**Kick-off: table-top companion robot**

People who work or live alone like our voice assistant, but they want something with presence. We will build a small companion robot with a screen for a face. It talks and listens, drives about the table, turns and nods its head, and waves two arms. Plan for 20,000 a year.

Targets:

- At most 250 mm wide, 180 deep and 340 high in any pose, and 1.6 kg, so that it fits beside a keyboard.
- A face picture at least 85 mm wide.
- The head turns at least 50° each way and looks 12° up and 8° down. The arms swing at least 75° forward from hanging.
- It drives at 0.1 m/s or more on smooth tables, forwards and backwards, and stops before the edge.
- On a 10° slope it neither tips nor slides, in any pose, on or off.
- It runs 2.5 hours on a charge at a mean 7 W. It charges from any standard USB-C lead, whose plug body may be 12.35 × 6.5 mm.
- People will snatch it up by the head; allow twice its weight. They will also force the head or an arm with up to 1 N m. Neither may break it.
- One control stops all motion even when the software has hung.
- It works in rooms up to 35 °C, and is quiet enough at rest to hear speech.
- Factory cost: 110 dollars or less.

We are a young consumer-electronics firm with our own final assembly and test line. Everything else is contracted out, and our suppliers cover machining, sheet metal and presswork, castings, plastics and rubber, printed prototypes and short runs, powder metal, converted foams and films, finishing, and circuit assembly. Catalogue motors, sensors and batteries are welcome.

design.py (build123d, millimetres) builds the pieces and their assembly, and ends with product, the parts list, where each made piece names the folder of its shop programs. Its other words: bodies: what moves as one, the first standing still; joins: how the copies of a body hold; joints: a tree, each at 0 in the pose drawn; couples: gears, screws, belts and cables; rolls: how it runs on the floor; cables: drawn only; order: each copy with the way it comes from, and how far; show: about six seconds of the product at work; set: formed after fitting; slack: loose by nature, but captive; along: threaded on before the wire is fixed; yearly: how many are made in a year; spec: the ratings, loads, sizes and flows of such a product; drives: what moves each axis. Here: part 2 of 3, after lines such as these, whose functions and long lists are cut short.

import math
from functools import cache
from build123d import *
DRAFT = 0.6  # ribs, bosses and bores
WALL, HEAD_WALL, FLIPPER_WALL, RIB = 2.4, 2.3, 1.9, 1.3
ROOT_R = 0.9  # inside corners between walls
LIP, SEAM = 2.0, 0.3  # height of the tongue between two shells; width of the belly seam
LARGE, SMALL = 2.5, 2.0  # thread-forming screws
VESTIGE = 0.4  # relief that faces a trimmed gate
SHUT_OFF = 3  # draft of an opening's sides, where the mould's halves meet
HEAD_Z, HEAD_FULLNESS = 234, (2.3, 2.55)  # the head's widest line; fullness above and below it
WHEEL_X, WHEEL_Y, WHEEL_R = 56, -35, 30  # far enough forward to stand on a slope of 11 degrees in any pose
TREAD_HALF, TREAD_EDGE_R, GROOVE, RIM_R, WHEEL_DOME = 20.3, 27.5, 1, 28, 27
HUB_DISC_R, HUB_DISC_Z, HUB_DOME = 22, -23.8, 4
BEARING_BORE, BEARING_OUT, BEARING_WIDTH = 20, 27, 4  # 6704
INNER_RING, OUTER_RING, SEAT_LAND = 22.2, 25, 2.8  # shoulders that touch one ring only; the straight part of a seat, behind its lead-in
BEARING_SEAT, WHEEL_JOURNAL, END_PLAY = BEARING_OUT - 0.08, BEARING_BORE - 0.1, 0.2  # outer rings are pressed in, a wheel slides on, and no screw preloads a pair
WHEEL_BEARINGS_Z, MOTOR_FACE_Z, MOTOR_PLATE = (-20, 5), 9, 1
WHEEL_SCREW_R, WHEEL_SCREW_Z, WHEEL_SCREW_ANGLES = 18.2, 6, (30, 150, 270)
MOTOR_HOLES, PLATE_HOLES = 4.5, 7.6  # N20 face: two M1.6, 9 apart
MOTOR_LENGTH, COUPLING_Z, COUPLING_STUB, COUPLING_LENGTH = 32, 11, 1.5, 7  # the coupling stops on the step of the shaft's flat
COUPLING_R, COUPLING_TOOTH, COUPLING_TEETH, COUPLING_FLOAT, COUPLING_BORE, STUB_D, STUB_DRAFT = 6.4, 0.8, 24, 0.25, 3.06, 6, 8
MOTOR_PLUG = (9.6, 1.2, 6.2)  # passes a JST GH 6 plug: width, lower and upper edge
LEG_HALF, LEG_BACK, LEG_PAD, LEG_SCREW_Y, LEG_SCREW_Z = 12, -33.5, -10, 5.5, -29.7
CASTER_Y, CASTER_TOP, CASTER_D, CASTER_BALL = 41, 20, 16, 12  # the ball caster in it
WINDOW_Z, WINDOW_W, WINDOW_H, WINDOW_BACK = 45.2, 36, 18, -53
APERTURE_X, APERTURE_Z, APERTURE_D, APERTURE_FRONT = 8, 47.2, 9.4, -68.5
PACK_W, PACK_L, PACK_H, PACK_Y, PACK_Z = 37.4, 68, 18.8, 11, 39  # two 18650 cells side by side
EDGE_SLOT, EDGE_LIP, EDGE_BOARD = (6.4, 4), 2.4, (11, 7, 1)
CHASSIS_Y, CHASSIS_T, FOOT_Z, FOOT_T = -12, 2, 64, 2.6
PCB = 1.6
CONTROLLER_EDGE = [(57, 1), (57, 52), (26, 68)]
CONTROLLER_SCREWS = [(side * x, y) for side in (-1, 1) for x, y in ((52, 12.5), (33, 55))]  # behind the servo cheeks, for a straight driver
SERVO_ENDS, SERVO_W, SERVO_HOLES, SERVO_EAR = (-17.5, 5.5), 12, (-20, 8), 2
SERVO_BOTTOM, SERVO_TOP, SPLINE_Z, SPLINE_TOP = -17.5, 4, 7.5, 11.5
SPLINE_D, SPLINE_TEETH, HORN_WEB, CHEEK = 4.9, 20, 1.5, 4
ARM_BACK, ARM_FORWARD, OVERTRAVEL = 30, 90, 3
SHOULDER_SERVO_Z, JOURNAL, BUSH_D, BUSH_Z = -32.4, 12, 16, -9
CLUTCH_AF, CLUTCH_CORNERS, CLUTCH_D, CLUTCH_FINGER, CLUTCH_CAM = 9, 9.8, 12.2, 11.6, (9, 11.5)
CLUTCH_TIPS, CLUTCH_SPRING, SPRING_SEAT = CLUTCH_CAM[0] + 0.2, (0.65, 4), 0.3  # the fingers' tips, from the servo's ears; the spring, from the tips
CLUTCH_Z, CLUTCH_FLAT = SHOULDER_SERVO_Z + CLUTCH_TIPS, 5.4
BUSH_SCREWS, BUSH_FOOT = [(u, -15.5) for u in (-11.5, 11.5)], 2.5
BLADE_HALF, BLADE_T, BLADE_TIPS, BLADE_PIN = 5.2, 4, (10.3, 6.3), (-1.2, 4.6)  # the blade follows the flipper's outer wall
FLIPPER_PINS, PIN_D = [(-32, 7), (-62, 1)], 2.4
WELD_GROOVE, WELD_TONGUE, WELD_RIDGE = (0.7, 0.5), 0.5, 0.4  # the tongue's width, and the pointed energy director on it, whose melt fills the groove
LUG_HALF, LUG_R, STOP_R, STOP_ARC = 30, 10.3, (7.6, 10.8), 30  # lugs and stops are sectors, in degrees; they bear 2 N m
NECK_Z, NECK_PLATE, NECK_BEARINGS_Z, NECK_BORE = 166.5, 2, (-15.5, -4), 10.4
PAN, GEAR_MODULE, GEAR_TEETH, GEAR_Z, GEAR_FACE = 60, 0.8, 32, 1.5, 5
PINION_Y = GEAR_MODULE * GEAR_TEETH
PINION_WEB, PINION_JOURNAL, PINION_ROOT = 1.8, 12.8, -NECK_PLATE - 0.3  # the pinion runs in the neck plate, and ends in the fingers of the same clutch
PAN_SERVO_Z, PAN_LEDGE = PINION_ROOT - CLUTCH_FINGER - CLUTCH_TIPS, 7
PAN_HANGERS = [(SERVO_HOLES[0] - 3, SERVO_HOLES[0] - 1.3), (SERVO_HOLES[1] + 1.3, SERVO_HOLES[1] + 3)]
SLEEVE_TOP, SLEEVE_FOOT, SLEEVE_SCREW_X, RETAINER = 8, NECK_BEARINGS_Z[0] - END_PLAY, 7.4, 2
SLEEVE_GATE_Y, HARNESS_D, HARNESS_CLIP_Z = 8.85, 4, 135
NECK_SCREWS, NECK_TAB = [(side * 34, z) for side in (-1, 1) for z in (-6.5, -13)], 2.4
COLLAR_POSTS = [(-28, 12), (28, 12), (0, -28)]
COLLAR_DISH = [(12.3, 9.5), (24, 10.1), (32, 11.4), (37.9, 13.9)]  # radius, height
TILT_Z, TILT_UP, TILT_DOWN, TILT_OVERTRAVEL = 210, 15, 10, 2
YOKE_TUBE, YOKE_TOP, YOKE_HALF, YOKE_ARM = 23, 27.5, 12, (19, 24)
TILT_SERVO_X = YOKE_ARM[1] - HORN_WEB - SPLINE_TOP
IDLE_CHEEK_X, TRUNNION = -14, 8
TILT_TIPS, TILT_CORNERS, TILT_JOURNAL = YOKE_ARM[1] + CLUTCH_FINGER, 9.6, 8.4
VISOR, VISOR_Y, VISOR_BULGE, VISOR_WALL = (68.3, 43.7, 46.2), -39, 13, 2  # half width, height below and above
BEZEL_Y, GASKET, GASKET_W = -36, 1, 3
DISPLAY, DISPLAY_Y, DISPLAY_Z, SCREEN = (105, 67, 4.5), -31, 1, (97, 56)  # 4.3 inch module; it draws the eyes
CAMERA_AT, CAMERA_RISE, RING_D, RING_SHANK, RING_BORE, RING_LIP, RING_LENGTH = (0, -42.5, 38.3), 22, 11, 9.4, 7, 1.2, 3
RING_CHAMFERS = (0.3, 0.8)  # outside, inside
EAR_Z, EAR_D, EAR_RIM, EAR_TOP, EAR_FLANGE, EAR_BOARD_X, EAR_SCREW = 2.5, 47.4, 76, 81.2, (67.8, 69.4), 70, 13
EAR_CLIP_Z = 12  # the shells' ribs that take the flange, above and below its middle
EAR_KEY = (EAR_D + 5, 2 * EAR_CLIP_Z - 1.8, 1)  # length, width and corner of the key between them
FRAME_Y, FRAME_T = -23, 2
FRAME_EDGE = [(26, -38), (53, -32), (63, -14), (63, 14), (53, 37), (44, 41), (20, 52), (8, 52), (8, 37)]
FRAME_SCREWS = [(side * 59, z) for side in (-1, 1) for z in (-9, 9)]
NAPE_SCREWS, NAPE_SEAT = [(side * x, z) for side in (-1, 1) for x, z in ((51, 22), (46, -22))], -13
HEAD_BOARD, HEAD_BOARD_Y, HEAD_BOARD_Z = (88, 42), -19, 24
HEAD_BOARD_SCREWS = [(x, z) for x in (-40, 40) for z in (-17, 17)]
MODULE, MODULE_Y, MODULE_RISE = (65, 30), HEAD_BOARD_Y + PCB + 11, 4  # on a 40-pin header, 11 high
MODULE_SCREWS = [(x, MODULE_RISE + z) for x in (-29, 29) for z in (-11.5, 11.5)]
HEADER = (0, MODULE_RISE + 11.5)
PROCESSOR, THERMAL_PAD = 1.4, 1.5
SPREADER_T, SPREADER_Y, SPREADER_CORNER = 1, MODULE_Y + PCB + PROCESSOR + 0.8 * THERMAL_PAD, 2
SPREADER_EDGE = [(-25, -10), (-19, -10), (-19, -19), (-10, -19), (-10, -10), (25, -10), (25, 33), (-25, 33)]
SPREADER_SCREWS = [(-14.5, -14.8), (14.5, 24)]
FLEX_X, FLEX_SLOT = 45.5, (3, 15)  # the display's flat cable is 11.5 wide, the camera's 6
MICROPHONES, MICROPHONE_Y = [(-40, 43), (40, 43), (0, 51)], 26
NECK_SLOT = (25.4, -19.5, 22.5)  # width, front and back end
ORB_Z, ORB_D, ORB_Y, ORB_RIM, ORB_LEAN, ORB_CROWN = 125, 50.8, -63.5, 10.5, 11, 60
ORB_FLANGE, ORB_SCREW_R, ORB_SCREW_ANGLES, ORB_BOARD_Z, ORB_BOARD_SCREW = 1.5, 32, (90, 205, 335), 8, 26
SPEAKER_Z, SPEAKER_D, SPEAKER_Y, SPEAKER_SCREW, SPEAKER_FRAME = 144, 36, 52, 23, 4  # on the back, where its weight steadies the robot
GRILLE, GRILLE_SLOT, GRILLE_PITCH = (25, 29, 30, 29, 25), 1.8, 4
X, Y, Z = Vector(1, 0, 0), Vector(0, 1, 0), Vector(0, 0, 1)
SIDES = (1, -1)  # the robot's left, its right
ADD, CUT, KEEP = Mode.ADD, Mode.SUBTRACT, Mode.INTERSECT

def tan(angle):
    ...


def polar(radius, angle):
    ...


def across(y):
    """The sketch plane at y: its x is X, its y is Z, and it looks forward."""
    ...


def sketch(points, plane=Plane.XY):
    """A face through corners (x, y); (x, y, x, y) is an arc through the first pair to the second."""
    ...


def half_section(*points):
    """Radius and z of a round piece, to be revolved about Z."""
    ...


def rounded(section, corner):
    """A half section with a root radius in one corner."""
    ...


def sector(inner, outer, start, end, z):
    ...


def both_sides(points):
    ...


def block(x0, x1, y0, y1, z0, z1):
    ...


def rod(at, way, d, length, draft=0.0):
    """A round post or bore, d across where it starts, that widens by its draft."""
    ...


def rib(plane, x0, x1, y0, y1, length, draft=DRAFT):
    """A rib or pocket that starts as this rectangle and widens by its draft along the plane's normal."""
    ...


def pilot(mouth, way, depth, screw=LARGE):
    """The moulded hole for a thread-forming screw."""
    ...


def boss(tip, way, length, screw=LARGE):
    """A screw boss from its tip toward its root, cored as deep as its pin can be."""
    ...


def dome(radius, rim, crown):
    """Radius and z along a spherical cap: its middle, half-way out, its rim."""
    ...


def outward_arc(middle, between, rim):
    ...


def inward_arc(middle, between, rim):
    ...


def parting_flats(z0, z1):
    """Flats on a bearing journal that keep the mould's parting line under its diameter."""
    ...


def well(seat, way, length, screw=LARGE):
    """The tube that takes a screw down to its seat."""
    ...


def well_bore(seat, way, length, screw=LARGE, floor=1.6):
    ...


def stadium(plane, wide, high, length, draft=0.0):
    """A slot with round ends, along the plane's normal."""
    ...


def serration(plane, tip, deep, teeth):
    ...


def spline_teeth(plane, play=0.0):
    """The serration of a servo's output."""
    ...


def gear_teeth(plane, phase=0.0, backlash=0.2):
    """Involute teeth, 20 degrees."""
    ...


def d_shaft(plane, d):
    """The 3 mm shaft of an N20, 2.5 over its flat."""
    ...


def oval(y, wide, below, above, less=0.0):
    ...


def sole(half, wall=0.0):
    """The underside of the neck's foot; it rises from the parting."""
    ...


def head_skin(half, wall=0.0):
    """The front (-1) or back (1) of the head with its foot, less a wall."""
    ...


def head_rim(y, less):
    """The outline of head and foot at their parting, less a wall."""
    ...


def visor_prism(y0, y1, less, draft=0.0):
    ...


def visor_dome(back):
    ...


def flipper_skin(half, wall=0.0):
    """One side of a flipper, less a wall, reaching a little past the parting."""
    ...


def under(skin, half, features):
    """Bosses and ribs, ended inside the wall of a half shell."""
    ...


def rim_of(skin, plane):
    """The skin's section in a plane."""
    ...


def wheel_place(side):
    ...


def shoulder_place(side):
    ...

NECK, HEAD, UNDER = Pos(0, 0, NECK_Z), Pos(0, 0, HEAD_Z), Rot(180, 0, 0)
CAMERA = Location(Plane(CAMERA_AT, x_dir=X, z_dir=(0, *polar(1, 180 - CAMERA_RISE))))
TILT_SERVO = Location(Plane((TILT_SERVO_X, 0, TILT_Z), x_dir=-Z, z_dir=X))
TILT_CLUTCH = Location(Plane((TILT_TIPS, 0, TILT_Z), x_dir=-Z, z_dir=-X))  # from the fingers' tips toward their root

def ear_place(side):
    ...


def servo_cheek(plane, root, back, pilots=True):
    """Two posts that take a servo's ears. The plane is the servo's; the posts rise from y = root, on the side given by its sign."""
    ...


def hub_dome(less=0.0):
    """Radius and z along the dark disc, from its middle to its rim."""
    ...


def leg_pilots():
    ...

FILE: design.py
def make_drive_housing():
    top, parting, journal, shoulder = FOOT_Z - WHEEL_R, HUB_DISC_Z, WHEEL_JOURNAL / 2, WHEEL_BEARINGS_Z[0] - END_PLAY
    back = Plane.XY.offset(LEG_BACK)
    with BuildPart() as leg:
        add([rib(back, side * (LEG_HALF - 1.9), side * (LEG_HALF - 0.1), 6, top + 1, parting - LEG_BACK) for side in SIDES])  # flanges of the cable channel
        add([rib(back, side * LEG_SCREW_Y - 2.6, side * LEG_SCREW_Y + 2.6, top - 9, top + 1, parting - LEG_BACK - 1) for side in SIDES])  # screw blocks
        add([rib(back, side * LEG_SCREW_Y, side * (LEG_HALF - 1), top - 2.3, top + 1, parting - LEG_BACK - 1) for side in SIDES])
        add(block(1 - LEG_HALF, LEG_HALF - 1, 14, top + 1, parting - 2, parting))  # web
        add(rib(Plane((0, 0, LEG_PAD), x_dir=X, z_dir=-Z), 0.15 - LEG_HALF, LEG_HALF - 0.15, 2.3 - top, -top - 1, LEG_PAD - parting))  # pad over the wheel
        add(block(-20, 20, top, top + 5, -40, 0), mode=CUT)
        revolve(half_section(*hub_dome(1), (HUB_DISC_R, 0), (0, 0)), Axis.Z, mode=CUT)
    with BuildPart() as housing:
        revolve(half_section(*hub_dome(), (HUB_DISC_R, parting + 2), (HUB_DISC_R / 2 + 5, parting + 0.15, INNER_RING / 2 + 0.1, parting - 1),
                             (INNER_RING / 2, shoulder), (journal, shoulder), (journal, MOTOR_FACE_Z - 0.4),
                             (journal - 0.35, MOTOR_FACE_Z), (8.45, MOTOR_FACE_Z), (8.1, parting - 1.4), (0, parting - 1.9)), Axis.Z)
        add(leg.part)
        add([rod((side * PLATE_HOLES, 0, MOTOR_FACE_Z), -Z, 3.9, MOTOR_FACE_Z - parting + 2.2, DRAFT) for side in SIDES])
        add([*(pilot((side * PLATE_HOLES, 0, MOTOR_FACE_Z), -Z, 8, SMALL) for side in SIDES), *leg_pilots(), *parting_flats(shoulder, MOTOR_FACE_Z + 1),
             # the driver reaches the wheel's screws over a whole tooth of the coupling, wherever the gearbox has stopped
             *(stadium(Plane((*polar(WHEEL_SCREW_R, a), -30), x_dir=(*polar(1, a + 90), 0), z_dir=Z), 4.4 + math.tau * WHEEL_SCREW_R / COUPLING_TEETH, 4.4, 9) for a in WHEEL_SCREW_ANGLES),
             block(-MOTOR_PLUG[0] / 2, MOTOR_PLUG[0] / 2, *MOTOR_PLUG[1:], -30, parting)], mode=CUT)
    return housing.part


def make_motor_plate():
    with BuildPart() as plate:
        with BuildSketch():
            Circle(INNER_RING / 2)
            Circle(2.1, mode=CUT)
            with Locations((0, -MOTOR_HOLES), (0, MOTOR_HOLES)):
                Circle(0.9, mode=CUT)
            with Locations((-PLATE_HOLES, 0), (PLATE_HOLES, 0)):
                Circle(SMALL / 2 + 0.1, mode=CUT)
        extrude(amount=MOTOR_PLATE)
    return plate.part


WHEEL_SIDE = WHEEL_BEARINGS_Z[0] - 1
INNER_RIM = [(RIM_R, 0), (25.8, WHEEL_SIDE + 1.7), (24, WHEEL_SIDE)]
OUTER_RIM = [(RIM_R, 0), (25.4, TREAD_HALF + 1)]


def wheel_screws():
    return [(*polar(WHEEL_SCREW_R, a), WHEEL_SCREW_Z) for a in WHEEL_SCREW_ANGLES]


def wheel_screw_wells():
    return [bore for at in wheel_screws() for bore in well_bore(at, -Z, 30, SMALL)]


def make_inner_wheel_half():
    seat, first, second = BEARING_SEAT / 2, WHEEL_BEARINGS_Z[0] + BEARING_WIDTH, WHEEL_BEARINGS_Z[1]
    with BuildPart() as wheel:
        revolve(half_section(*INNER_RIM, (seat + 0.4, WHEEL_SIDE), (seat, first - SEAT_LAND), (seat, first), (OUTER_RING / 2, first), (OUTER_RING / 2 + 0.25, second),
                             (seat, second), (seat, second + SEAT_LAND), (seat + 0.4, MOTOR_FACE_Z), (seat + 1.7, MOTOR_FACE_Z), (seat + 2, WHEEL_SIDE + 2),
                             (23.4, WHEEL_SIDE + 2), (25.4, -LIP - 0.2), (26.7, -LIP - 0.2), (26.8, 0)), Axis.Z)
        add([rod((x, y, z + LIP), -Z, 6.8, z + LIP - WHEEL_SIDE - 1, DRAFT) for x, y, z in wheel_screws()])
        add([*wheel_screw_wells(), *(rod(at, Z, 2.2 * SMALL + 0.4, LIP + 0.1, 12) for at in wheel_screws())], mode=CUT)  # funnels that clock the cap by its bosses
    return wheel.part


def make_outer_wheel_half():
    with BuildPart() as wheel:
        corner = (23.4, TREAD_HALF - 0.2)
        revolve(rounded(half_section(OUTER_RIM[0], *inward_arc(*dome(*OUTER_RIM[1], WHEEL_DOME)), *outward_arc(*dome(*corner, WHEEL_DOME - 2)),
                                     (25.5, 0), (25.6, -LIP), (26.5, -LIP), (26.7, 0)), corner), Axis.Z)
        add([boss(at, Z, WHEEL_DOME - WHEEL_SCREW_Z - 4, SMALL) for at in wheel_screws()])
        # serrated socket, in which the coupling floats; its pointed teeth lead in, and a central tube stops the coupling
        mouth, tip, floor = COUPLING_Z + COUPLING_STUB, COUPLING_R + COUPLING_FLOAT, WHEEL_DOME - 2.2
        revolve(Rot(0, 0, 90) * half_section((0, mouth), (tip + 1.5, mouth), (tip + 1.65, floor + 0.7), (0, floor + 0.7)), Axis.Z)
        fillet(wheel.edges().sort_by_distance((tip + 1.65, 0, floor))[0], ROOT_R)
        socket = [(mouth, tip + 0.7), (mouth + 1.2, tip + 0.03), (floor, tip - (floor - mouth) * tan(DRAFT))]
        loft([serration(Plane.XY.offset(z), r, COUPLING_TOOTH, COUPLING_TEETH) for z, r in socket], ruled=True, mode=CUT)
        stop = (0, 0, COUPLING_Z + COUPLING_LENGTH + 0.4)
        add(rod(stop, Z, STUB_D, floor + 1 - stop[2], DRAFT).cut(rod(stop, Z, STUB_D - 2.2, floor - stop[2], -DRAFT)))
    return wheel.part


def tread_crown(hand):
    """From the groove to the edge of the tread."""
    return [(WHEEL_R, hand * GROOVE / 2), (WHEEL_R - (WHEEL_R - TREAD_EDGE_R) / 4, hand * TREAD_HALF / 2, TREAD_EDGE_R, hand * TREAD_HALF)]


def at_groove(rim):
    (r0, _), (r1, z1) = rim[:2]
    return r0 + (r1 - r0) * GROOVE / 2 / abs(z1), math.copysign(GROOVE / 2, z1)


def make_inner_tread():
    lip = HUB_DISC_R + 0.6
    with BuildPart() as tread:
        revolve(half_section(*tread_crown(-1), (lip, HUB_DISC_Z + 0.6), (lip, WHEEL_SIDE), *INNER_RIM[:0:-1], at_groove(INNER_RIM)), Axis.Z)
    return tread.part


def make_outer_tread():
    with BuildPart() as tread:
        revolve(half_section(*tread_crown(1), OUTER_RIM[1], at_groove(OUTER_RIM)), Axis.Z)
    return tread.part


def coupling_teeth(plane):
    """Blunt at tip and root, for the die; they float in the wheel's serration."""
    flank = [(COUPLING_R - COUPLING_TOOTH, 0.39), (COUPLING_R - 0.1, 0.11)]  # radius, half width in pitches
    return sketch([polar(r, (k + hand * half) * 360 / COUPLING_TEETH) for k in range(COUPLING_TEETH) for hand in (-1, 1) for r, half in flank[::-hand]], plane)


def make_coupling():
    """Slides onto the shaft, whose flat drives it; the wheel shuts it in."""
    with BuildPart() as coupling:
        add(rod((0, 0, 0), Z, STUB_D, COUPLING_STUB, STUB_DRAFT))
        extrude(coupling_teeth(Plane.XY.offset(COUPLING_STUB)), COUPLING_LENGTH - COUPLING_STUB, dir=Z)
        extrude(d_shaft(Plane.XY, COUPLING_BORE), COUPLING_LENGTH, dir=Z, mode=CUT)
    return coupling.part


# ================================================================ shoulder
def hexagon(z, length):
    """The clutch's hexagon, which narrows by the draft from z upward."""
    ends = [(CLUTCH_AF, z), (CLUTCH_AF - 2 * length * tan(DRAFT), z + length)]
    return Solid.make_loft([Wire.make_polygon([(*polar(flats / math.sqrt(3), 60 * k + 30), at) for k in range(6)]) for flats, at in ends], ruled=True)


def clutch_cuts(tips):
    """A hexagon socket from the fingers' tips upward, and the slits at its corners."""
    root = Plane((0, 0, tips + CLUTCH_FINGER), x_dir=X, z_dir=-Z)
    return [hexagon(tips, CLUTCH_FINGER), *(Rot(0, 0, 30 + 60 * k) * rib(root, 3, 8, -0.4, 0.4, CLUTCH_FINGER + 1) for k in range(6))]


def make_clutch_hexagon():
    """Sits on the servo's spline; z as on the servo."""
    (low, high), corner, top = CLUTCH_CAM, CLUTCH_CORNERS / 2, SPLINE_TOP + HORN_WEB
    with BuildPart() as driver:
        revolve(half_section((0, low), (corner, low), (corner - 0.03, high - 0.3), (3.8, high + 0.6), (3.7, top), (0, top)), Axis.Z)
        add(hexagon(low, top - low), mode=KEEP)
        # the flange keeps the spring on the fingers; its flats pass the pan servo's ledge
        add(rod((0, 0, low - 1), Z, CLUTCH_D + 1, 1, -3).intersect(block(-CLUTCH_FLAT, CLUTCH_FLAT, -9, 9, 0, low)))
        extrude(spline_teeth(Plane.XY.offset(SPLINE_TOP), 0.02), 5, dir=-Z, mode=CUT)
        add(rod((0, 0, SPLINE_TOP - 1), Z, 2.3, 4), mode=CUT)
    return driver.part


def blade_outline(wider, higher):
    """The hub's blade from the side, with its draft."""
    tips = [(side * (BLADE_HALF + wider - z * tan(DRAFT)), z + higher) for side, z in zip((-1, 1), BLADE_TIPS)]
    return half_section((BLADE_HALF + wider, 0), (-BLADE_HALF - wider, 0), *tips)


def blade_hole():
    return rod((BLADE_PIN[0], -BLADE_T, BLADE_PIN[1]), Y, PIN_D + 0.1, 2 * BLADE_T)


def make_shoulder_hub():
    shoulder, root = BUSH_Z - 0.2, CLUTCH_Z + CLUTCH_FINGER
    with BuildPart() as blade:
        add(rib(Plane.XY, -BLADE_HALF, BLADE_HALF, -BLADE_T / 2, BLADE_T / 2, BLADE_TIPS[0] + 1, -DRAFT))
        extrude(blade_outline(1, 0), BLADE_T, both=True, mode=KEEP)
    with BuildPart() as hub:
        revolve(half_section((0, 0.5), (JOURNAL / 2 - 0.3, 0.5), (JOURNAL / 2 - 0.1, 0.1), (JOURNAL / 2, shoulder), (7.2, shoulder), (7.15, root), (CLUTCH_D / 2 + 0.12, root),
                             (CLUTCH_D / 2, CLUTCH_Z), (3.9, CLUTCH_Z), (3.7, -1.7), (0, -1.7)), Axis.Z)
        extrude(sector(JOURNAL / 2, LUG_R, -LUG_HALF, LUG_HALF, root), shoulder - root, dir=Z)  # stop lug
        add(blade.part)
        add(blade_hole(), mode=CUT)
        add(clutch_cuts(CLUTCH_Z), mode=CUT)
    return hub.part


def bush_holes(side):
    return [rod((u, side * (1 - CHASSIS_Y), s), Y * -side, LARGE + 0.3, BUSH_FOOT + 1.2) for u, s in BUSH_SCREWS]


def make_left_shoulder_bush():
    seat, half = -CHASSIS_Y, BUSH_SCREWS[1][0] + 3.4
    touch = OVERTRAVEL + LUG_HALF
    with BuildPart() as bush:
        with BuildSketch(Plane.XY.offset(BUSH_Z)):
            Circle(STOP_R[1] + 0.2)
            Polygon(*both_sides([(9.3, 0), (half + 0.5, seat - 4), (half + 0.5, seat)]), align=None)
        extrude(amount=2.4)
        add(rod((0, 0, -0.3), -Z, BUSH_D, -BUSH_Z - 1, DRAFT))
        add(rib(Plane((0, 0, BUSH_SCREWS[0][1] - 3.4), x_dir=X, z_dir=Z), 0.1 - half, half - 0.1, seat - BUSH_FOOT + 0.04, seat + 1, BUSH_Z - BUSH_SCREWS[0][1] + 3.4))
        add(block(-20, 20, seat, seat + 3, -30, 0), mode=CUT)
        for start in (ARM_BACK + touch, -ARM_FORWARD - touch - STOP_ARC):  # stops
            extrude(sector(*STOP_R, start, start + STOP_ARC, BUSH_Z + 1), 3.6, dir=-Z)
        revolve(half_section((0, BUSH_Z), (JOURNAL / 2 + 0.5, BUSH_Z), (JOURNAL / 2 + 0.1, BUSH_Z + 0.4), (JOURNAL / 2, 0), (0, 0)), Axis.Z, mode=CUT)
        add(bush_holes(1), mode=CUT)
    return bush.part


def make_right_shoulder_bush():
    with BuildPart() as bush:
        add(make_left_shoulder_bush())
        mirror(about=Plane.XZ, mode=Mode.REPLACE)
    return bush.part


def blade_notch():
    """Tight on both ends of the blade, so that the flipper doesn't rock."""
    return Solid.extrude(Pos(0, -BLADE_T / 2 - 0.05, 0) * blade_outline(-0.03, 0.2), Y * (BLADE_T + 0.1))


def weld_line(half, aside, y=0.0):
    """The face inside a line that runs round the rim, this far inward of its middle."""
    return Pos(0, y, 0) * rim_of(flipper_skin(half, FLIPPER_WALL / 2 + aside), across(0))


def energy_director():
    """The tongue as it is moulded, with its pointed ridge."""
    rows = ((WELD_TONGUE / 2, 0), (WELD_TONGUE / 2, -WELD_GROOVE[1]), (0.03, -WELD_GROOVE[1] - WELD_RIDGE))
    outer, inner = (Solid.make_loft([weld_line(1, side * aside, y).outer_wire() for aside, y in rows], ruled=True) for side in (-1, 1))
    return outer.cut(inner)


def flipper_half(half, welded=True):
    """half = 1 has the pins, -1 their sockets."""
    way, pad = Y * half, half * (BLADE_T / 2 + 0.05)
    places = [((u, 0.1 * half, s), 3.6 if half > 0 else 4.8) for u, s in FLIPPER_PINS] + [((BLADE_PIN[0], pad, BLADE_PIN[1]), 3.6 if half > 0 else 4.4)]
    with BuildPart() as flipper:
        add(flipper_skin(half))
        add(flipper_skin(half, FLIPPER_WALL), mode=CUT)
        add(block(-99, 99, 0, 30 * half, -30, 30), mode=KEEP)
        # tongue and groove all round; the ultrasonic weld melts the tongue's ridge until the groove is full
        wide, deep = WELD_GROOVE
        if welded:
            extrude(weld_line(half, -wide / 2).cut(weld_line(half, wide / 2)), deep, dir=-Y, mode=ADD if half > 0 else CUT)
        else:
            add(energy_director())
        # ribs that bear on the blade's faces and ends; the long one takes a pull on the flipper's tip
        grips = [rib(Plane((0, 0.1 * half, z), x_dir=X, z_dir=way), x0, x1, -wide / 2, wide / 2, 19)
                 for z, x0, x1, wide in ((BLADE_PIN[1], -BLADE_HALF - 4, BLADE_HALF + 4, 1.1), (9.2, -26, 0.5 - BLADE_HALF, 1.1), (9.6, -BLADE_HALF - 1, 0.15 - BLADE_HALF, 4.6))]
        add(under(flipper_skin(half, FLIPPER_WALL / 2), half, [rod(at, way, d, 22, DRAFT) for at, d in places]))
        for grip in grips:
            add(under(flipper_skin(half, FLIPPER_WALL / 3), half, [grip]))
        add(blade_notch(), mode=CUT)
        for (u, y, s), _ in places:
            if half > 0:
                add(rod((u, y + 0.5, s), -Y, PIN_D, 4.5 + 2 * y, -DRAFT))
            else:
                add(rod((u, 0, s), -Y, PIN_D + 0.1, 10 if u == BLADE_PIN[0] else 13, -DRAFT), mode=CUT)
    return flipper.part


def make_flipper_pin_half(welded=True):
    return flipper_half(1, welded)


def make_flipper_socket_half():
    return flipper_half(-1)


# ================================================================ neck
def neck_tab_holes():
    return [rod((x, CHASSIS_Y - 1, z), Y, LARGE + 0.3, NECK_TAB + 1.2) for x, z in NECK_SCREWS]


def make_neck_plate():
    seat, low, high = BEARING_SEAT / 2, NECK_BEARINGS_Z[0], NECK_BEARINGS_Z[1]
    with BuildPart() as plate:
        with BuildSketch():
            with Locations((0, 0.5)):
                RectangleRounded(82, 68, 22)
        extrude(amount=-NECK_PLATE)
        add(rod((0, 0, low), Z, BEARING_OUT + 3.6, -low - 1, DRAFT))
        # the pan servo hangs on two ribs: one has a post, the other a ledge that passes under the clutch
        add([rod((x, PINION_Y, PAN_SERVO_Z), Z, 4.4, high, DRAFT) for x, high in zip(SERVO_HOLES, (-PAN_SERVO_Z - 1, PAN_LEDGE))])
        add([rib(Plane((0, PINION_Y, PAN_SERVO_Z), x_dir=X, z_dir=Z), *hanger, -5.5, 5.5, -PAN_SERVO_Z - 1) for hanger in PAN_HANGERS])
        thrust = GEAR_Z + GEAR_FACE - PINION_WEB - 0.1
        add(rod((0, PINION_Y, thrust), -Z, PINION_JOURNAL + 3.6, thrust + 1, DRAFT))  # the pinion's bush
        bottom = Plane.XY.offset(NECK_SCREWS[1][1] - 3.4)
        add([rib(bottom, side * 28.5, side * 38.5, CHASSIS_Y - 1, CHASSIS_Y + NECK_TAB - 0.07, -bottom.origin.Z - 1).cut(block(-50, 50, CHASSIS_Y - 3, CHASSIS_Y, -30, 0)) for side in SIDES])
        # stops for the retainer's lug
        add([Rot(0, 0, 90 + side * (PAN + OVERTRAVEL + LUG_HALF)) * rib(Plane.XY.offset(SLEEVE_FOOT - RETAINER), seat + 0.6, seat + 4, 0, side * 3.2, RETAINER - SLEEVE_FOOT - 1)
             for side in SIDES])
        revolve(half_section((0, low), (seat + 0.4, low), (seat, low + BEARING_WIDTH - SEAT_LAND), (seat, low + BEARING_WIDTH), (OUTER_RING / 2 + 0.1, low + BEARING_WIDTH), (OUTER_RING / 2, high),
                             (seat, high), (seat, high + SEAT_LAND), (seat + 0.4, 0), (0, 0)), Axis.Z, mode=CUT)
        add([rod((0, PINION_Y, -NECK_PLATE), Z, PINION_JOURNAL + 0.2, 8, DRAFT), *(pilot((x, PINION_Y, PAN_SERVO_Z), Z, 8, SMALL) for x in SERVO_HOLES),
             *(rod((x, y, 0), -Z, LARGE + 0.3, NECK_PLATE) for x, y in COLLAR_POSTS), *neck_tab_holes()], mode=CUT)
    return plate.part


def make_neck_sleeve():
    low, journal = SLEEVE_FOOT, BEARING_BORE / 2
    with BuildPart() as sleeve:
        revolve(half_section((0, low), (journal - 0.4, low), (journal, low + 0.4), (journal, 0), (INNER_RING / 2, 0), (INNER_RING / 2, GEAR_Z + 1),
                             (journal, GEAR_Z + 1), (journal, SLEEVE_TOP - 0.4), (journal - 0.4, SLEEVE_TOP), (0, SLEEVE_TOP)), Axis.Z)
        extrude(gear_teeth(Plane.XY.offset(GEAR_Z)), GEAR_FACE, dir=Z)
        with BuildPart(mode=CUT):
            add(rod((0, 0, SLEEVE_TOP), -Z, 16, SLEEVE_TOP - low, DRAFT))
            add([rod((side * SLEEVE_SCREW_X, 0, low), Z, 3.9, SLEEVE_TOP - low, DRAFT) for side in SIDES], mode=CUT)
        add([*(pilot((side * SLEEVE_SCREW_X, 0, z), Z * way, 9, SMALL) for side in SIDES for z, way in ((low, 1), (SLEEVE_TOP, -1))), *parting_flats(low - 1, 0)], mode=CUT)
    return sleeve.part


def make_neck_retainer():
    with BuildPart() as retainer:
        with BuildSketch():
            Circle(INNER_RING / 2)
        extrude(amount=-RETAINER)
        extrude(sector(9, BEARING_OUT / 2 + 4, 90 - LUG_HALF, 90 + LUG_HALF, -RETAINER), RETAINER - 0.4, dir=Z)  # stop lug
        add([rod((0, 0, 0), -Z, NECK_BORE, RETAINER), *(rod((side * SLEEVE_SCREW_X, 0, 0), -Z, SMALL + 0.3, RETAINER) for side in SIDES)], mode=CUT)
    return retainer.part


def make_pan_pinion():
    """z as on the neck plate. A pip under the collar keeps it in its bush."""
    top, tips, journal = GEAR_Z + GEAR_FACE, PINION_ROOT - CLUTCH_FINGER, PINION_JOURNAL / 2
    web = top - PINION_WEB
    with BuildPart() as pinion:
        extrude(gear_teeth(Plane.XY.offset(top), 0.5), GEAR_FACE, dir=-Z)
        add(rod((0, 0, web), -Z, 19.8, GEAR_FACE, 2), mode=CUT)
        revolve(half_section((journal + 0.07, web), (journal, -NECK_PLATE), (CLUTCH_D / 2 + 0.12, PINION_ROOT), (CLUTCH_D / 2, tips), (4.2, tips), (4.2, PINION_ROOT), (4.1, web)), Axis.Z)
        add(clutch_cuts(tips), mode=CUT)
    return pinion.part


def make_neck_collar():
    with BuildPart() as collar:
        revolve(half_section(*COLLAR_DISH, *((r, z - 1.8) for r, z in reversed(COLLAR_DISH))), Axis.Z)
        above = half_section(*((r, z - 0.7) for r, z in COLLAR_DISH), (COLLAR_DISH[0][0], 30))
        pip = rod((0, PINION_Y, GEAR_Z + GEAR_FACE + VESTIGE), Z, 2, 4, SHUT_OFF)
        add(Compound([pip, *(boss((x, y, 0), Z, 14) for x, y in COLLAR_POSTS)]).cut(Solid.revolve(above, 360, Axis.Z)))
    return collar.part


def yoke_bores():
    """For the tilt hexagon and the tilt bush."""
    axis = TILT_Z - NECK_Z
    return rod((YOKE_ARM[0] - 1, 0, axis), X, TILT_JOURNAL + 0.15, YOKE_ARM[1] - YOKE_ARM[0] + 2, DRAFT), rod((1 - YOKE_ARM[0], 0, axis), -X, TRUNNION, 8, DRAFT)


def yoke_pocket(side):
    return Solid.extrude(sketch(both_sides([(6, YOKE_TOP + 1.5), (4.8, TILT_Z - NECK_Z - 7)]), Plane.YZ.offset(side * YOKE_ARM[1])), X * (-2.8 * side))


def make_tilt_yoke():
    axis, floor = TILT_Z - NECK_Z, SLEEVE_TOP
    with BuildPart() as yoke:
        with BuildSketch(Plane.XY.offset(YOKE_TOP)):
            RectangleRounded(2 * YOKE_ARM[1], 2 * YOKE_HALF, 2)
        extrude(amount=-2.4)
        add(rod((0, 0, floor - 1), Z, YOKE_TUBE - 0.2, YOKE_TOP - floor, DRAFT))
        for side in SIDES:  # arms
            c, s = polar(6.5, 8)
            extrude(sketch([(9, YOKE_TOP - 1), (c, axis + s), (0, axis + 6.5, -c, axis + s), (-9, YOKE_TOP - 1)], Plane.YZ.offset(side * YOKE_ARM[1])), YOKE_ARM[1] - YOKE_ARM[0] + 0.15, dir=X * -side)
            add(yoke_pocket(side), mode=CUT)
        add(rib(Plane.XY.offset(YOKE_TOP), 0.15 - YOKE_ARM[0], YOKE_ARM[0] - 0.15, -20, 20, 30), mode=CUT)
        add(NECK.inverse() * TILT_CLUTCH * rod((0, 0, 0), Z, CLUTCH_D, CLUTCH_FINGER, DRAFT).cut(*clutch_cuts(0)))
        add([rod((0, 0, floor + 2), Z, 19, YOKE_TOP, DRAFT), rod((0, 0, floor), -Z, BEARING_BORE + 0.1, 2), rod((0, 0, floor - 1), Z, NECK_BORE, 4),
             *(rod((side * SLEEVE_SCREW_X, 0, floor - 1), Z, SMALL + 0.3, 4) for side in SIDES), *yoke_bores()], mode=CUT)
        add([rod((0, side * SLEEVE_GATE_Y, floor - 1), Z, 2.2, 1.2 + VESTIGE) for side in SIDES], mode=CUT)  # over the sleeve's gate
    return yoke.part


def make_tilt_hexagon():
    """Goes in through the yoke's fingers onto the servo's spline, and is the head's trunnion on that side; z as on the servo."""
    journal, corner, web = TILT_JOURNAL / 2, TILT_CORNERS / 2, SPLINE_TOP + HORN_WEB
    flange = TILT_TIPS - TILT_SERVO_X + 0.2
    cam, nose = flange - (CLUTCH_CAM[1] - CLUTCH_CAM[0]), SPLINE_Z + 0.3
    with BuildPart() as driver:
        revolve(half_section((0, nose), (journal - 0.35, nose), (journal, nose + 0.4), (journal + 0.13, cam - 0.6), (corner - 0.03, cam + 0.3), (corner, flange), (0, flange)), Axis.Z)
        add(Pos(0, 0, flange) * UNDER * hexagon(0, flange - nose), mode=KEEP)
        add(rod((0, 0, flange), Z, CLUTCH_D + 1.3, 1.2, -3))  # keeps the springs on the fingers, and the head in the yoke
        extrude(spline_teeth(Plane.XY.offset(SPLINE_TOP), 0.02), 5, dir=-Z, mode=CUT)
        add([rod((0, 0, SPLINE_TOP - 1), Z, 2.3, 4), rod((0, 0, web), Z, 4.8, flange + 2 - web, DRAFT)], mode=CUT)
    return driver.part

def make_tilt_bush():
    """z runs outward from its seat in the head frame."""
    length = YOKE_ARM[1] + IDLE_CHEEK_X + 0.8
    with BuildPart() as bush:
        revolve(half_section((LARGE / 2 + 0.15, 0), (TRUNNION / 2 - 0.4, 0), (TRUNNION / 2 - 0.14, 0.3), (TRUNNION / 2 - 0.02, length), (5.5, length), (5.5, length + 1.4),
                             (2.7, length + 1.4), (2.55, 2.2), (LARGE / 2 + 0.15, 2.2)), Axis.Z)
    return bush.part


# ================================================================ head
def trunnion_bores():
    at = Vector(IDLE_CHEEK_X, 0, TILT_Z - HEAD_Z)
    return [rod(at + X * 0.5, -X, TRUNNION - 0.15, 2), pilot(at, X, 7.2)]


def post_cores():
    """The tall posts are cored from the front as well."""
    tall = [*((x, MODULE_Y, z) for x, z in MODULE_SCREWS), *((x, SPREADER_Y, z) for x, z in SPREADER_SCREWS)]
    return [rod((-x, y - 8.2, HEAD_BOARD_Z + z), -Y, 2.2, y - FRAME_Y - 5, DRAFT) for x, y, z in tall]


def make_head_frame():
    axis, drop = TILT_Z - HEAD_Z, TILT_Z - NECK_Z - YOKE_TOP
    # the idle cheek's lower edge meets the yoke's base just past each end of the tilt
    stops = [Vector(way * YOKE_HALF, -drop).rotate(Axis.Z, way * (angle + TILT_OVERTRAVEL)) + Vector(0, axis) for way, angle in ((-1, TILT_DOWN), (1, TILT_UP))]
    edge = lambda y: (y, stops[0].Y + (stops[1].Y - stops[0].Y) * (y - stops[0].X) / (stops[1].X - stops[0].X))
    posts = [*((x, HEAD_BOARD_Y, z) for x, z in HEAD_BOARD_SCREWS), *((x, MODULE_Y, z) for x, z in MODULE_SCREWS), *((x, SPREADER_Y, z) for x, z in SPREADER_SCREWS)]
    with BuildPart() as frame:
        with BuildSketch(across(FRAME_Y)):
            add(sketch(both_sides(FRAME_EDGE)))
            with Locations((-FLEX_X, HEAD_BOARD_Z + MODULE_RISE)):  # for the display's flat cable, in line with its socket
                RectangleRounded(*FLEX_SLOT, 1, mode=CUT)
            with Locations(*FRAME_SCREWS):
                Circle(LARGE / 2 + 0.15, mode=CUT)
        extrude(amount=FRAME_T)
        add(servo_cheek(Plane(HEAD.inverse() * TILT_SERVO), FRAME_Y - 1, SERVO_W / 2))
        with BuildPart():
            extrude(sketch([edge(FRAME_Y - 1), edge(18), (18, axis - 7), (3, axis + 7), (FRAME_Y - 1, axis + 20)], Plane.YZ.offset(IDLE_CHEEK_X - 1)), 6, dir=X)
            add(rib(Plane((0, 18, 0), x_dir=X, z_dir=-Y), IDLE_CHEEK_X + 0.2, IDLE_CHEEK_X + 3.8, axis - 20, axis + 30, 19 - FRAME_Y), mode=KEEP)
        add(rib(Plane((0, 2.6, axis), x_dir=X, z_dir=-Y), IDLE_CHEEK_X + 3, IDLE_CHEEK_X + 6.5, -2.1, 2.1, 3.6 - FRAME_Y))  # takes the thread of the bush's screw
        add([rib(Plane((0, FRAME_Y + 3, z), x_dir=X, z_dir=-Y), -wide, wide, -0.6, 0.6, 4) for z, wide in ((-31, 50), (1.5, 55))])
        add([*(rod((-x, y, HEAD_BOARD_Z + z), -Y, 2.2 * SMALL, y - FRAME_Y + 1, DRAFT) for x, y, z in posts),
             *(rod((x, NAPE_SEAT, z), -Y, 2.2 * LARGE, NAPE_SEAT - FRAME_Y + 1, DRAFT) for x, z in NAPE_SCREWS)])
        add([*(pilot((-x, y, HEAD_BOARD_Z + z), -Y, 7, SMALL) for x, y, z in posts), *(pilot((x, NAPE_SEAT, z), -Y, 15) for x, z in NAPE_SCREWS),
             *post_cores(), *trunnion_bores()], mode=CUT)
    return frame.part


def head_notches(half):
    """One shell's half of the openings for ears and neck."""
    r, end, past = NECK_SLOT[0] / 2, NECK_SLOT[1 if half < 0 else 2], -half * (LIP + 1)
    x, y = polar(r, SHUT_OFF)
    bend = end - half * (r - y)
    wide = x + abs(bend - past) * tan(SHUT_OFF)
    slot = Solid.extrude(sketch([(-wide, past), (-x, bend), (0, end, x, bend), (wide, past)], sole(half, -0.3)), Z * 8)
    return [slot, *(rod((side * EAR_FLANGE[1], 0, EAR_Z), X * side, EAR_D + 0.4, 15) for side in SIDES)]


def ear_clips(half):
    """Slotted ribs that take the flange of each ear cap."""
    clips = []
    for side in SIDES:
        room = [rod((side * (EAR_FLANGE[0] - 0.1), 0, EAR_Z), X * side, EAR_D + 4.4, EAR_FLANGE[1] - EAR_FLANGE[0] + 0.2)]
        clips += [rib(Plane((0, half * 19, EAR_Z + z), x_dir=X, z_dir=Y * half), side * 65.3, side * 80, -0.6, 0.6, 16.5 if half < 0 else 25).cut(*room) for z in (-EAR_CLIP_Z, EAR_CLIP_Z)]
    return clips


def bezel_openings():
    return [rib(Plane((0, BEZEL_Y - 1, DISPLAY_Z), x_dir=X, z_dir=Y), -SCREEN[0] / 2, SCREEN[0] / 2, -SCREEN[1] / 2, SCREEN[1] / 2, DISPLAY_Y - BEZEL_Y + 2),
            block(-6, 6, BEZEL_Y - 1, BEZEL_Y + 2.5, 30.5, 42)]


def make_front_head_shell():
    inner = BEZEL_Y + 2
    with BuildPart() as room:
        add(head_skin(-1, HEAD_WALL))
        split(bisect_by=across(inner), keep=Keep.BOTTOM)
        fillet(room.faces().sort_by(Axis.Y)[0].edges(), ROOT_R)
    with BuildPart() as shell:
        add(head_skin(-1))
        add(room.part, mode=CUT)
        add(visor_prism(BEZEL_Y, VISOR_Y - 1, -0.15, 1), mode=CUT)
        add(rib(across(BEZEL_Y - 0.5), -4, 4, -VISOR[1] - 0.15 - VESTIGE, 1 - VISOR[1], 4), mode=CUT)  # beside the visor's gate
        extrude(head_rim(-0.2, HEAD_WALL - 1.1) - head_rim(-0.2, HEAD_WALL - 0.1), LIP + 0.2, dir=Y)  # tongue
        # seat and locating ribs for the display
        seat = Plane((0, DISPLAY_Y, DISPLAY_Z), x_dir=X, z_dir=-Y)
        add(rib(seat, -SCREEN[0] / 2 - 1.4, SCREEN[0] / 2 + 1.4, -SCREEN[1] / 2 - 1.4, SCREEN[1] / 2 + 1.4, DISPLAY_Y - inner + 0.5))
        wide, high, tips = DISPLAY[0] / 2 + 0.25, DISPLAY[1] / 2 + 0.25, seat.offset(-3.5)
        add([guide for a in SIDES for b in SIDES for guide in (rib(tips, a * wide, a * (wide + RIB), b * 16, b * 22, 7), rib(tips, a * 14, a * 24, b * high, b * (high + RIB), 7))])
        add([boss((x, FRAME_Y - FRAME_T, z), -Y, FRAME_Y - FRAME_T - inner + 0.5) for x, z in FRAME_SCREWS])
        add(under(head_skin(-1, HEAD_WALL / 2), -1, ear_clips(-1)))
        add([*head_notches(-1), *bezel_openings()], mode=CUT)
    return shell.part


def nape_wells():
    return [bore for x, z in NAPE_SCREWS for bore in well_bore((x, NAPE_SEAT, z), Y, 70, floor=2)]


def nape_openings():
    vents = [stadium(Plane((0, 62, 8 + (k - 2) * GRILLE_PITCH - 18), x_dir=X, z_dir=-Y), wide + 10, GRILLE_SLOT, 14) for k, wide in enumerate(GRILLE)]
    return [*vents, *(rod((x, MICROPHONE_Y + 2, z), Y, 2.4, 25, DRAFT) for x, z in MICROPHONES)]


def make_rear_head_shell():
    with BuildPart() as shell:
        add(head_skin(1))
        add(head_skin(1, HEAD_WALL), mode=CUT)
        extrude(head_rim(-1, HEAD_WALL - 1.25), LIP + 1.3, dir=Y, mode=CUT)  # rebate for the tongue
        pockets = [rod((x, MICROPHONE_Y, z), Y, 8.6, 25, DRAFT).cut(rod((x, MICROPHONE_Y, z), Y, 6.2, 25, -DRAFT)) for x, z in MICROPHONES]
        add(under(head_skin(1, HEAD_WALL / 2), 1, [*(well((x, NAPE_SEAT, z), Y, 70) for x, z in NAPE_SCREWS), *pockets, *ear_clips(1)]))
        add([*head_notches(1), *nape_wells(), *nape_openings()], mode=CUT)
    return shell.part


def camera_bore():
    """Seat and hole for the camera ring: both flare by more than they lean, so that they draw with the visor."""
    return [CAMERA * rod((0, 0, 0), Z, RING_D + 0.2, 5, CAMERA_RISE + 2), CAMERA * rod((0, 0, 0), -Z, RING_SHANK + 0.15, 2.6, CAMERA_RISE + 2)]


def make_visor():
    with BuildPart() as room:
        add(visor_dome(VISOR_WALL))
        add(visor_prism(VISOR_Y + 3, VISOR_Y - 20, GASKET_W, -1), mode=KEEP)
    with BuildPart() as visor:
        add(visor_dome(0))
        add(visor_prism(BEZEL_Y - GASKET, VISOR_Y - 20, 0, -1), mode=KEEP)
        add(room.part, mode=CUT)
        add(camera_bore(), mode=CUT)
    return visor.part


def make_visor_gasket():
    with BuildPart() as gasket:
        extrude(across(0).to_local_coords(Face(oval(0, *VISOR, 0.1), [oval(0, *VISOR, GASKET_W + 0.3)])), GASKET, dir=Z)
    return gasket.part


def make_camera_ring():
    outer, bore, (edge, mouth) = RING_D / 2, RING_BORE / 2, RING_CHAMFERS
    with BuildPart() as ring:
        revolve(half_section((bore, -RING_LENGTH), (RING_SHANK / 2, -RING_LENGTH), (RING_SHANK / 2, 0), (outer, 0), (outer, RING_LIP - edge), (outer - edge, RING_LIP),
                             (bore + mouth, RING_LIP), (bore, RING_LIP - mouth)), Axis.Z)
    return ring.part


def make_ear_cap():
    """z runs outward from the middle of the head."""
    r = EAR_D / 2
    with BuildPart() as cap:
        corner = (r - 1.9, EAR_RIM - 1.2)
        revolve(rounded(half_section(*outward_arc(*dome(r - 0.15, EAR_RIM, EAR_TOP)), (r, EAR_FLANGE[1]), (r + 2, EAR_FLANGE[1]), (r + 2, EAR_FLANGE[0]),
                                     (r - 1.7, EAR_FLANGE[0]), *inward_arc(*dome(*corner, EAR_TOP - 1.8))), corner), Axis.Z)
        with BuildSketch(Plane.XY.offset(EAR_FLANGE[0])):  # the key keeps the cap from turning and winding up its lead
            RectangleRounded(*EAR_KEY)
            Circle(r, mode=CUT)
        extrude(amount=EAR_FLANGE[1] - EAR_FLANGE[0])
        add([boss((side * EAR_SCREW, 0, EAR_BOARD_X), Z, EAR_TOP - EAR_BOARD_X - 2.5, SMALL) for side in SIDES])
    return cap.part


def make_heat_spreader():
    with BuildPart() as spreader:
        with BuildSketch():
            outline = Polygon(*SPREADER_EDGE, align=None)
            fillet(outline.vertices(), SPREADER_CORNER)
            with Locations(*SPREADER_SCREWS):
                Circle(SMALL / 2 + 0.2, mode=CUT)
        extrude(amount=SPREADER_T)
    return spreader.part


def foam_pad(wide, long):
    with BuildPart() as pad:
        with BuildSketch():
            RectangleRounded(wide, long, 3)
        extrude(amount=2)
    return pad.part


BATTERY_PAD, DISPLAY_PAD = (22, 8), (80, 24)


def make_battery_pad():
    return foam_pad(*BATTERY_PAD)


def make_display_pad():
    return foam_pad(*DISPLAY_PAD)


# ================================================================ orb and speaker
def orb_ball(less=0.0):
    centre = math.sqrt(ORB_CROWN ** 2 - ORB_D ** 2 / 4)
    return Pos(0, 0, -ORB_RIM) * Rot(-ORB_LEAN, 0, 0) * Pos(0, 0, centre) * Rot(90, 0, 0) * Rot(0, 0, 90) * Solid.make_sphere(ORB_CROWN - less)


def make_orb_lens():
    with BuildPart() as room:
        add(rod((0, 0, 2), -Z, ORB_D - 3.6, 30, -DRAFT))
        add(orb_ball(2), mode=KEEP)
        fillet(room.faces().filter_by(GeomType.SPHERE).edges(), ROOT_R)
    with BuildPart() as lens:
        add(rod((0, 0, 0), -Z, ORB_D + 0.2, 30, -DRAFT))
        add(orb_ball(), mode=KEEP)
        with BuildSketch():
            Circle(ORB_SCREW_R - 1)
            with Locations(*(polar(ORB_SCREW_R, a) for a in ORB_SCREW_ANGLES)):  # the bosses clock it
                Circle(2.5, mode=CUT)
        extrude(amount=ORB_FLANGE)
        fillet(lens.faces().filter_by(GeomType.CONE).edges().filter_by(GeomType.CIRCLE).filter_by_position(Axis.Z, -0.1, 0.1), ROOT_R)
        add(room.part, mode=CUT)
    return lens.part


def make_orb_reflector():
    mouth = ORB_D / 2 - 1.8
    with BuildPart() as reflector:
        with BuildSketch(Plane.XY.offset(ORB_FLANGE)):
            Circle(ORB_SCREW_R - 1)
            with Locations(*(polar(ORB_SCREW_R, a) for a in ORB_SCREW_ANGLES)):
                Circle(3.6)
                Circle(SMALL / 2 + 0.15, mode=CUT)
        extrude(amount=1.8)
        revolve(half_section((0, ORB_FLANGE + 1), (mouth + 1.3, ORB_FLANGE + 1), (mouth - 1.2, ORB_BOARD_Z), (0, ORB_BOARD_Z)), Axis.Z)
        fillet(reflector.faces().filter_by(GeomType.CONE).edges().filter_by(GeomType.CIRCLE).sort_by(Axis.Z)[0], ROOT_R)
        add([rod((side * ORB_BOARD_SCREW, 0, ORB_BOARD_Z), -Z, 2.2 * SMALL, 5.5, DRAFT) for side in SIDES])
        revolve(half_section((0, ORB_FLANGE), (mouth, ORB_FLANGE), (mouth - 2.8, ORB_BOARD_Z), (0, ORB_BOARD_Z)), Axis.Z, mode=CUT)
        add([pilot((side * ORB_BOARD_SCREW, 0, ORB_BOARD_Z), -Z, 7, SMALL) for side in SIDES], mode=CUT)
    return reflector.part


SPEAKER_BACK = 14


def speaker_notch():
    """The lead lies in the cup's mouth, so that its plug needn't pass; a dab of glue seals it."""
    return rib(Plane((0, 0, SPEAKER_FRAME + 2), x_dir=X, z_dir=-Z), -1.2, 1.2, SPEAKER_D / 2 - 3, SPEAKER_D / 2 + 3, 5, 3)


def make_speaker_cup():
    r = SPEAKER_D / 2
    with BuildPart() as cup:
        with BuildSketch(Plane.XY.offset(SPEAKER_FRAME)):
            Circle(r + 1.7)
            SlotCenterToCenter(2 * SPEAKER_SCREW, 7.4)
            with Locations((-SPEAKER_SCREW, 0), (SPEAKER_SCREW, 0)):
                Circle(SMALL / 2 + 0.15, mode=CUT)
        extrude(amount=1.8)
        revolve(half_section((r + 0.15, SPEAKER_FRAME - 2), (r + 1.7, SPEAKER_FRAME - 2), (r + 1.7, SPEAKER_FRAME + 1), (r + 0.15, SPEAKER_FRAME + 1)), Axis.Z)
        add(rod((0, 0, SPEAKER_FRAME + 1), Z, SPEAKER_D + 0.4, SPEAKER_BACK - SPEAKER_FRAME + 0.7, -3))
        add([rod((0, 0, SPEAKER_FRAME), Z, SPEAKER_D - 2.8, SPEAKER_BACK - SPEAKER_FRAME, -3), speaker_notch()], mode=CUT)
        fillet(cup.edges().filter_by(GeomType.CIRCLE).filter_by_position(Axis.Z, SPEAKER_BACK - 0.1, SPEAKER_BACK + 0.1), ROOT_R)
    return cup.part


def make_speaker_gasket():
    with BuildPart() as gasket:
        with BuildSketch():
            Circle(SPEAKER_D / 2)
            Circle(SPEAKER_D / 2 - 3.2, mode=CUT)
        extrude(amount=1.5)
    return gasket.part


# ================================================================ circuit boards
ORB_BOARD_D, EAR_BOARD_D = 59, 36


def make_controller_board():
    with BuildPart() as board:
        with BuildSketch():
            add(sketch(both_sides(CONTROLLER_EDGE)))
            with Locations(*CONTROLLER_SCREWS):
                Circle(1.35, mode=CUT)
        extrude(amount=PCB)
    return board.part


def make_head_board():
    with BuildPart() as board:
        with BuildSketch():
            Rectangle(*HEAD_BOARD)
            with Locations(*HEAD_BOARD_SCREWS):
                Circle(1.1, mode=CUT)
            with Locations(*MODULE_SCREWS, SPREADER_SCREWS[0]):  # the frame's posts pass through
                Circle(2.6, mode=CUT)
        extrude(amount=PCB)
    return board.part


def round_board(d, screw):
    with BuildPart() as board:
        with BuildSketch():
            Circle(d / 2)
            with Locations((-screw, 0), (screw, 0)):
                Circle(1.1, mode=CUT)
        extrude(amount=PCB)
    return board.part


def make_orb_board():
    return round_board(ORB_BOARD_D, ORB_BOARD_SCREW)


def make_ear_board():
    return round_board(EAR_BOARD_D, EAR_SCREW)


# ================================================================ bought parts
def make_tapping_screw(d, length):
    head = 1.9 * d
    with BuildPart() as screw:
        revolve(half_section((0, -length), (0.1 * d, -length), (d / 2, 0.8 * d - length), (d / 2, 0), (head / 2, 0), (head / 2, 0.48 * d), (0.65 * d, 0.83 * d), (0, 0.83 * d)), Axis.Z)
        add([Rot(0, 0, a) * block(-0.45 * d, 0.45 * d, -0.1 * d, 0.1 * d, 0.35 * d, d) for a in (0, 90)], mode=CUT)
    return screw.part


def make_machine_screw(d, length):
    """ISO 7045."""
    with BuildPart() as screw:
        revolve(half_section((0, -length), (0.38 * d, -length), (d / 2, 0.12 * d - length), (d / 2, 0), (d, 0), (d, 0.36 * d), (0.6 * d, 0.8 * d), (0, 0.8 * d)), Axis.Z)
        add([Rot(0, 0, a) * block(-0.45 * d, 0.45 * d, -0.1 * d, 0.1 * d, 0.3 * d, d) for a in (0, 90)], mode=CUT)
    return screw.part


def make_servo_case():
    with BuildPart() as case:
        add(block(*SERVO_ENDS, -SERVO_W / 2, SERVO_W / 2, SERVO_BOTTOM, SERVO_TOP))
        fillet(case.edges().filter_by(Axis.Z), 1)
        add(block(SERVO_HOLES[0] - 2.2, SERVO_HOLES[1] + 2.2, -SERVO_W / 2 + 1, SERVO_W / 2 - 1, -SERVO_EAR, 0))
        add(rod((0, 0, SERVO_TOP), Z, 10.8, SPLINE_Z - SERVO_TOP))
        add([rod((0, 0, 0), Z, 5.06, SPLINE_Z), rod((0, 0, 2), Z, 9.2, 2.1), *(rod((x, 0, 0), -Z, SMALL + 0.2, SERVO_EAR) for x in SERVO_HOLES)], mode=CUT)
    return case.part


def make_servo_output():
    with BuildPart() as output:
        add([rod((0, 0, 0.05), Z, 5, SPLINE_Z - 0.05), rod((0, 0, 2.05), Z, 9, 2)])
        extrude(spline_teeth(Plane.XY.offset(SPLINE_Z)), SPLINE_TOP - SPLINE_Z, dir=Z)
        add(rod((0, 0, SPLINE_TOP), -Z, 2, 5), mode=CUT)
    return output.part


def make_gearmotor():
    """N20 with its encoder; z = 0 on its face."""
    with BuildPart() as motor:
        add(block(-5, 5, -6, 6, -9, 0))
        add(rod((0, 0, -9), -Z, 12, 15).intersect(block(-5, 5, -6, 6, -24, -9)))
        add([rod((0, 0, -24), -Z, 4, 1), block(-5, 5, -6, 6, -26.2, -25), rod((0, 0, -26.2), -Z, 8, 3), block(-4.5, 4.5, 3, 6, -MOTOR_LENGTH + 1, -26.2), rod((0, 0, 0), Z, 4, 0.7)])
        add([rod((0, 0, 1), -Z, 3.06, 7), rod((0, 0, -5), Z, 6.2, 1.6), *(rod((0, side * MOTOR_HOLES, 0), -Z, 1.6, 3) for side in SIDES)], mode=CUT)
    return motor.part


def make_gearmotor_shaft():
    with BuildPart() as shaft:
        add([rod((0, 0, -5.95), Z, 3, 7.95), rod((0, 0, -4.95), Z, 6, 1.5)])
        extrude(d_shaft(Plane.XY.offset(2), 3), 7, dir=Z)
    return shaft.part


def make_bearing_inner_ring():
    with BuildPart() as ring:
        revolve(half_section((BEARING_BORE / 2, 0), (11.3, 0), (11.3, 1.3), (10.8, 2), (11.3, 2.7), (11.3, BEARING_WIDTH), (BEARING_BORE / 2, BEARING_WIDTH)), Axis.Z)
    return ring.part


def make_bearing_outer_ring():
    with BuildPart() as ring:
        revolve(half_section((11.33, 0.3), (12.3, 0.3), (12.3, 0), (BEARING_OUT / 2, 0), (BEARING_OUT / 2, BEARING_WIDTH), (12.3, BEARING_WIDTH),
                             (12.3, BEARING_WIDTH - 0.3), (11.33, BEARING_WIDTH - 0.3), (11.33, 2.7), (10.83, 2), (11.33, 1.3)), Axis.Z)
    return ring.part


def make_clutch_spring():
    """As fitted; free, its bore is 0.4 smaller."""
    thick, wide = CLUTCH_SPRING
    with BuildPart() as spring:
        with BuildSketch():
            Circle(CLUTCH_D / 2 + thick)
            Circle(CLUTCH_D / 2, mode=CUT)
            with Locations((-CLUTCH_D / 2, 0)):
                Rectangle(3, 1.5, mode=CUT)
        extrude(amount=wide)
    return spring.part


def make_caster_ball():
    with BuildPart() as ball:
        Sphere(CASTER_BALL / 2)
    return ball.part


def make_caster_housing():
    """z = 0 at the middle of the ball."""
    r, top = CASTER_BALL / 2 + 0.08, CASTER_TOP - CASTER_BALL / 2
    with BuildPart() as housing:
        revolve(half_section((0, r), (*polar(r, 30), *polar(r, -25)), (CASTER_D / 2 - 1.5, polar(r, -25)[1]), (CASTER_D / 2, 0), (CASTER_D / 2, top), (0, top)), Axis.Z)
        add(rod((0, 0, top), -Z, 0.8 * LARGE, 6.8), mode=CUT)
    return housing.part


def make_battery_pack():
    with BuildPart() as pack:
        with BuildSketch(Plane.XZ):
            SlotOverall(PACK_W, PACK_H)
        extrude(amount=PACK_L / 2, both=True)
    return pack.part


def make_range_sensor():
    """z runs forward from the back of the belly window."""
    long = WINDOW_BACK - APERTURE_FRONT
    with BuildPart() as sensor:
        add(block(-13, 13, -6.5, 4.6, -1.6, 0))
        add(block(-12.5, -5.5, -5, -1, -4.5, -1.6))
        for side in SIDES:
            add(rod((side * APERTURE_X, 0, 0), Z, APERTURE_D - 0.4, long))
            add(rod((side * APERTURE_X, 0, long), -Z, 6.6, 1.2, -55), mode=CUT)
        add(rod((0, -3, 0), -Z, SMALL + 0.2, 2), mode=CUT)
    return sensor.part


def make_edge_sensor():
    """z = 0 on the front of its board."""
    wide, high, thick = EDGE_BOARD
    with BuildPart() as sensor:
        add([block(-wide / 2, wide / 2, -high / 2, high / 2, -thick, 0), block(-2.8, 2.8, -1.5, 1.5, 0, 1.2), block(-2.5, 2.5, -1.5, 1.5, -thick - 2, -thick)])
        add([rod((side * 1.5, 0, 1.2), -Z, 1.2, 0.3) for side in SIDES], mode=CUT)
    return sensor.part


def make_microphone():
    r, length = 3, 5
    with BuildPart() as microphone:
        revolve(half_section((0, -length), (r - 0.4, -length), (r, 0.4 - length), (r, 0), (r + 1.2, 0), (r + 1.2, 1.2), (0, 1.2)), Axis.Z)
    return microphone.part


def make_display():
    with BuildPart() as display:
        Box(*DISPLAY, align=(Align.CENTER, Align.CENTER, Align.MIN))
    return display.part


def make_camera():
    """z as on its ring."""
    with BuildPart() as camera:
        revolve(half_section((0, -RING_LENGTH), (RING_BORE / 2 - 0.05, -RING_LENGTH), (RING_BORE / 2 - 0.05, 0.3), (2.2, 0.3), (1.6, -0.3), (0.8, -0.1, 0, 0)), Axis.Z)
        add(block(-4.25, 4.25, -4.25, 4.25, -RING_LENGTH - 3, -RING_LENGTH))
    return camera.part


def make_processor_module():
    with BuildPart() as module:
        with BuildSketch():
            with Locations((0, MODULE_RISE)):
                RectangleRounded(*MODULE, 3)
            with Locations(*MODULE_SCREWS):
                Circle(1.35, mode=CUT)
        extrude(amount=PCB)
        add([block(-7, 7, MODULE_RISE - 7, MODULE_RISE + 7, PCB, PCB + PROCESSOR), block(10, 20, MODULE_RISE - 7, MODULE_RISE + 7, PCB, PCB + 1),  # processor, memory
             *(block(side * 28, side * 32, MODULE_RISE - 8, MODULE_RISE + 8, PCB, PCB + 1.2) for side in SIDES),  # display and camera sockets
             block(-25.4, 25.4, HEADER[1] - 2.5, HEADER[1] + 2.5, -2.4, 0)])  # header
    return module.part


def make_thermal_pad():
    with BuildPart() as pad:
        Box(14, 14, THERMAL_PAD, align=(Align.CENTER, Align.CENTER, Align.MIN))
    return pad.part


def make_antenna():
    with BuildPart() as antenna:
        Box(30, 9, 0.3, align=(Align.CENTER, Align.CENTER, Align.MIN))
    return antenna.part


def make_touch_pad():
    with BuildPart() as pad:
        add(block(-20, 20, 4, 20, 45, 70))
        add(head_skin(1, HEAD_WALL + 0.05), mode=KEEP)
        add(head_skin(1, HEAD_WALL + 0.45), mode=CUT)
    return pad.part


def make_speaker():
    r = SPEAKER_D / 2
    with BuildPart() as speaker:
        revolve(half_section((0, 3), (5, 4), (r - 3.2, 1.8), (r - 3.2, 1), (r, 1), (r, SPEAKER_FRAME), (r - 2, SPEAKER_FRAME), (9, 8), (9, SPEAKER_BACK - 1), (0, SPEAKER_BACK - 1)), Axis.Z)
    return speaker.part


# ================================================================ assembly
WHEELS, SHOULDERS, EARS = ([place(side) for side in SIDES] for place in (wheel_place, shoulder_place, ear_place))
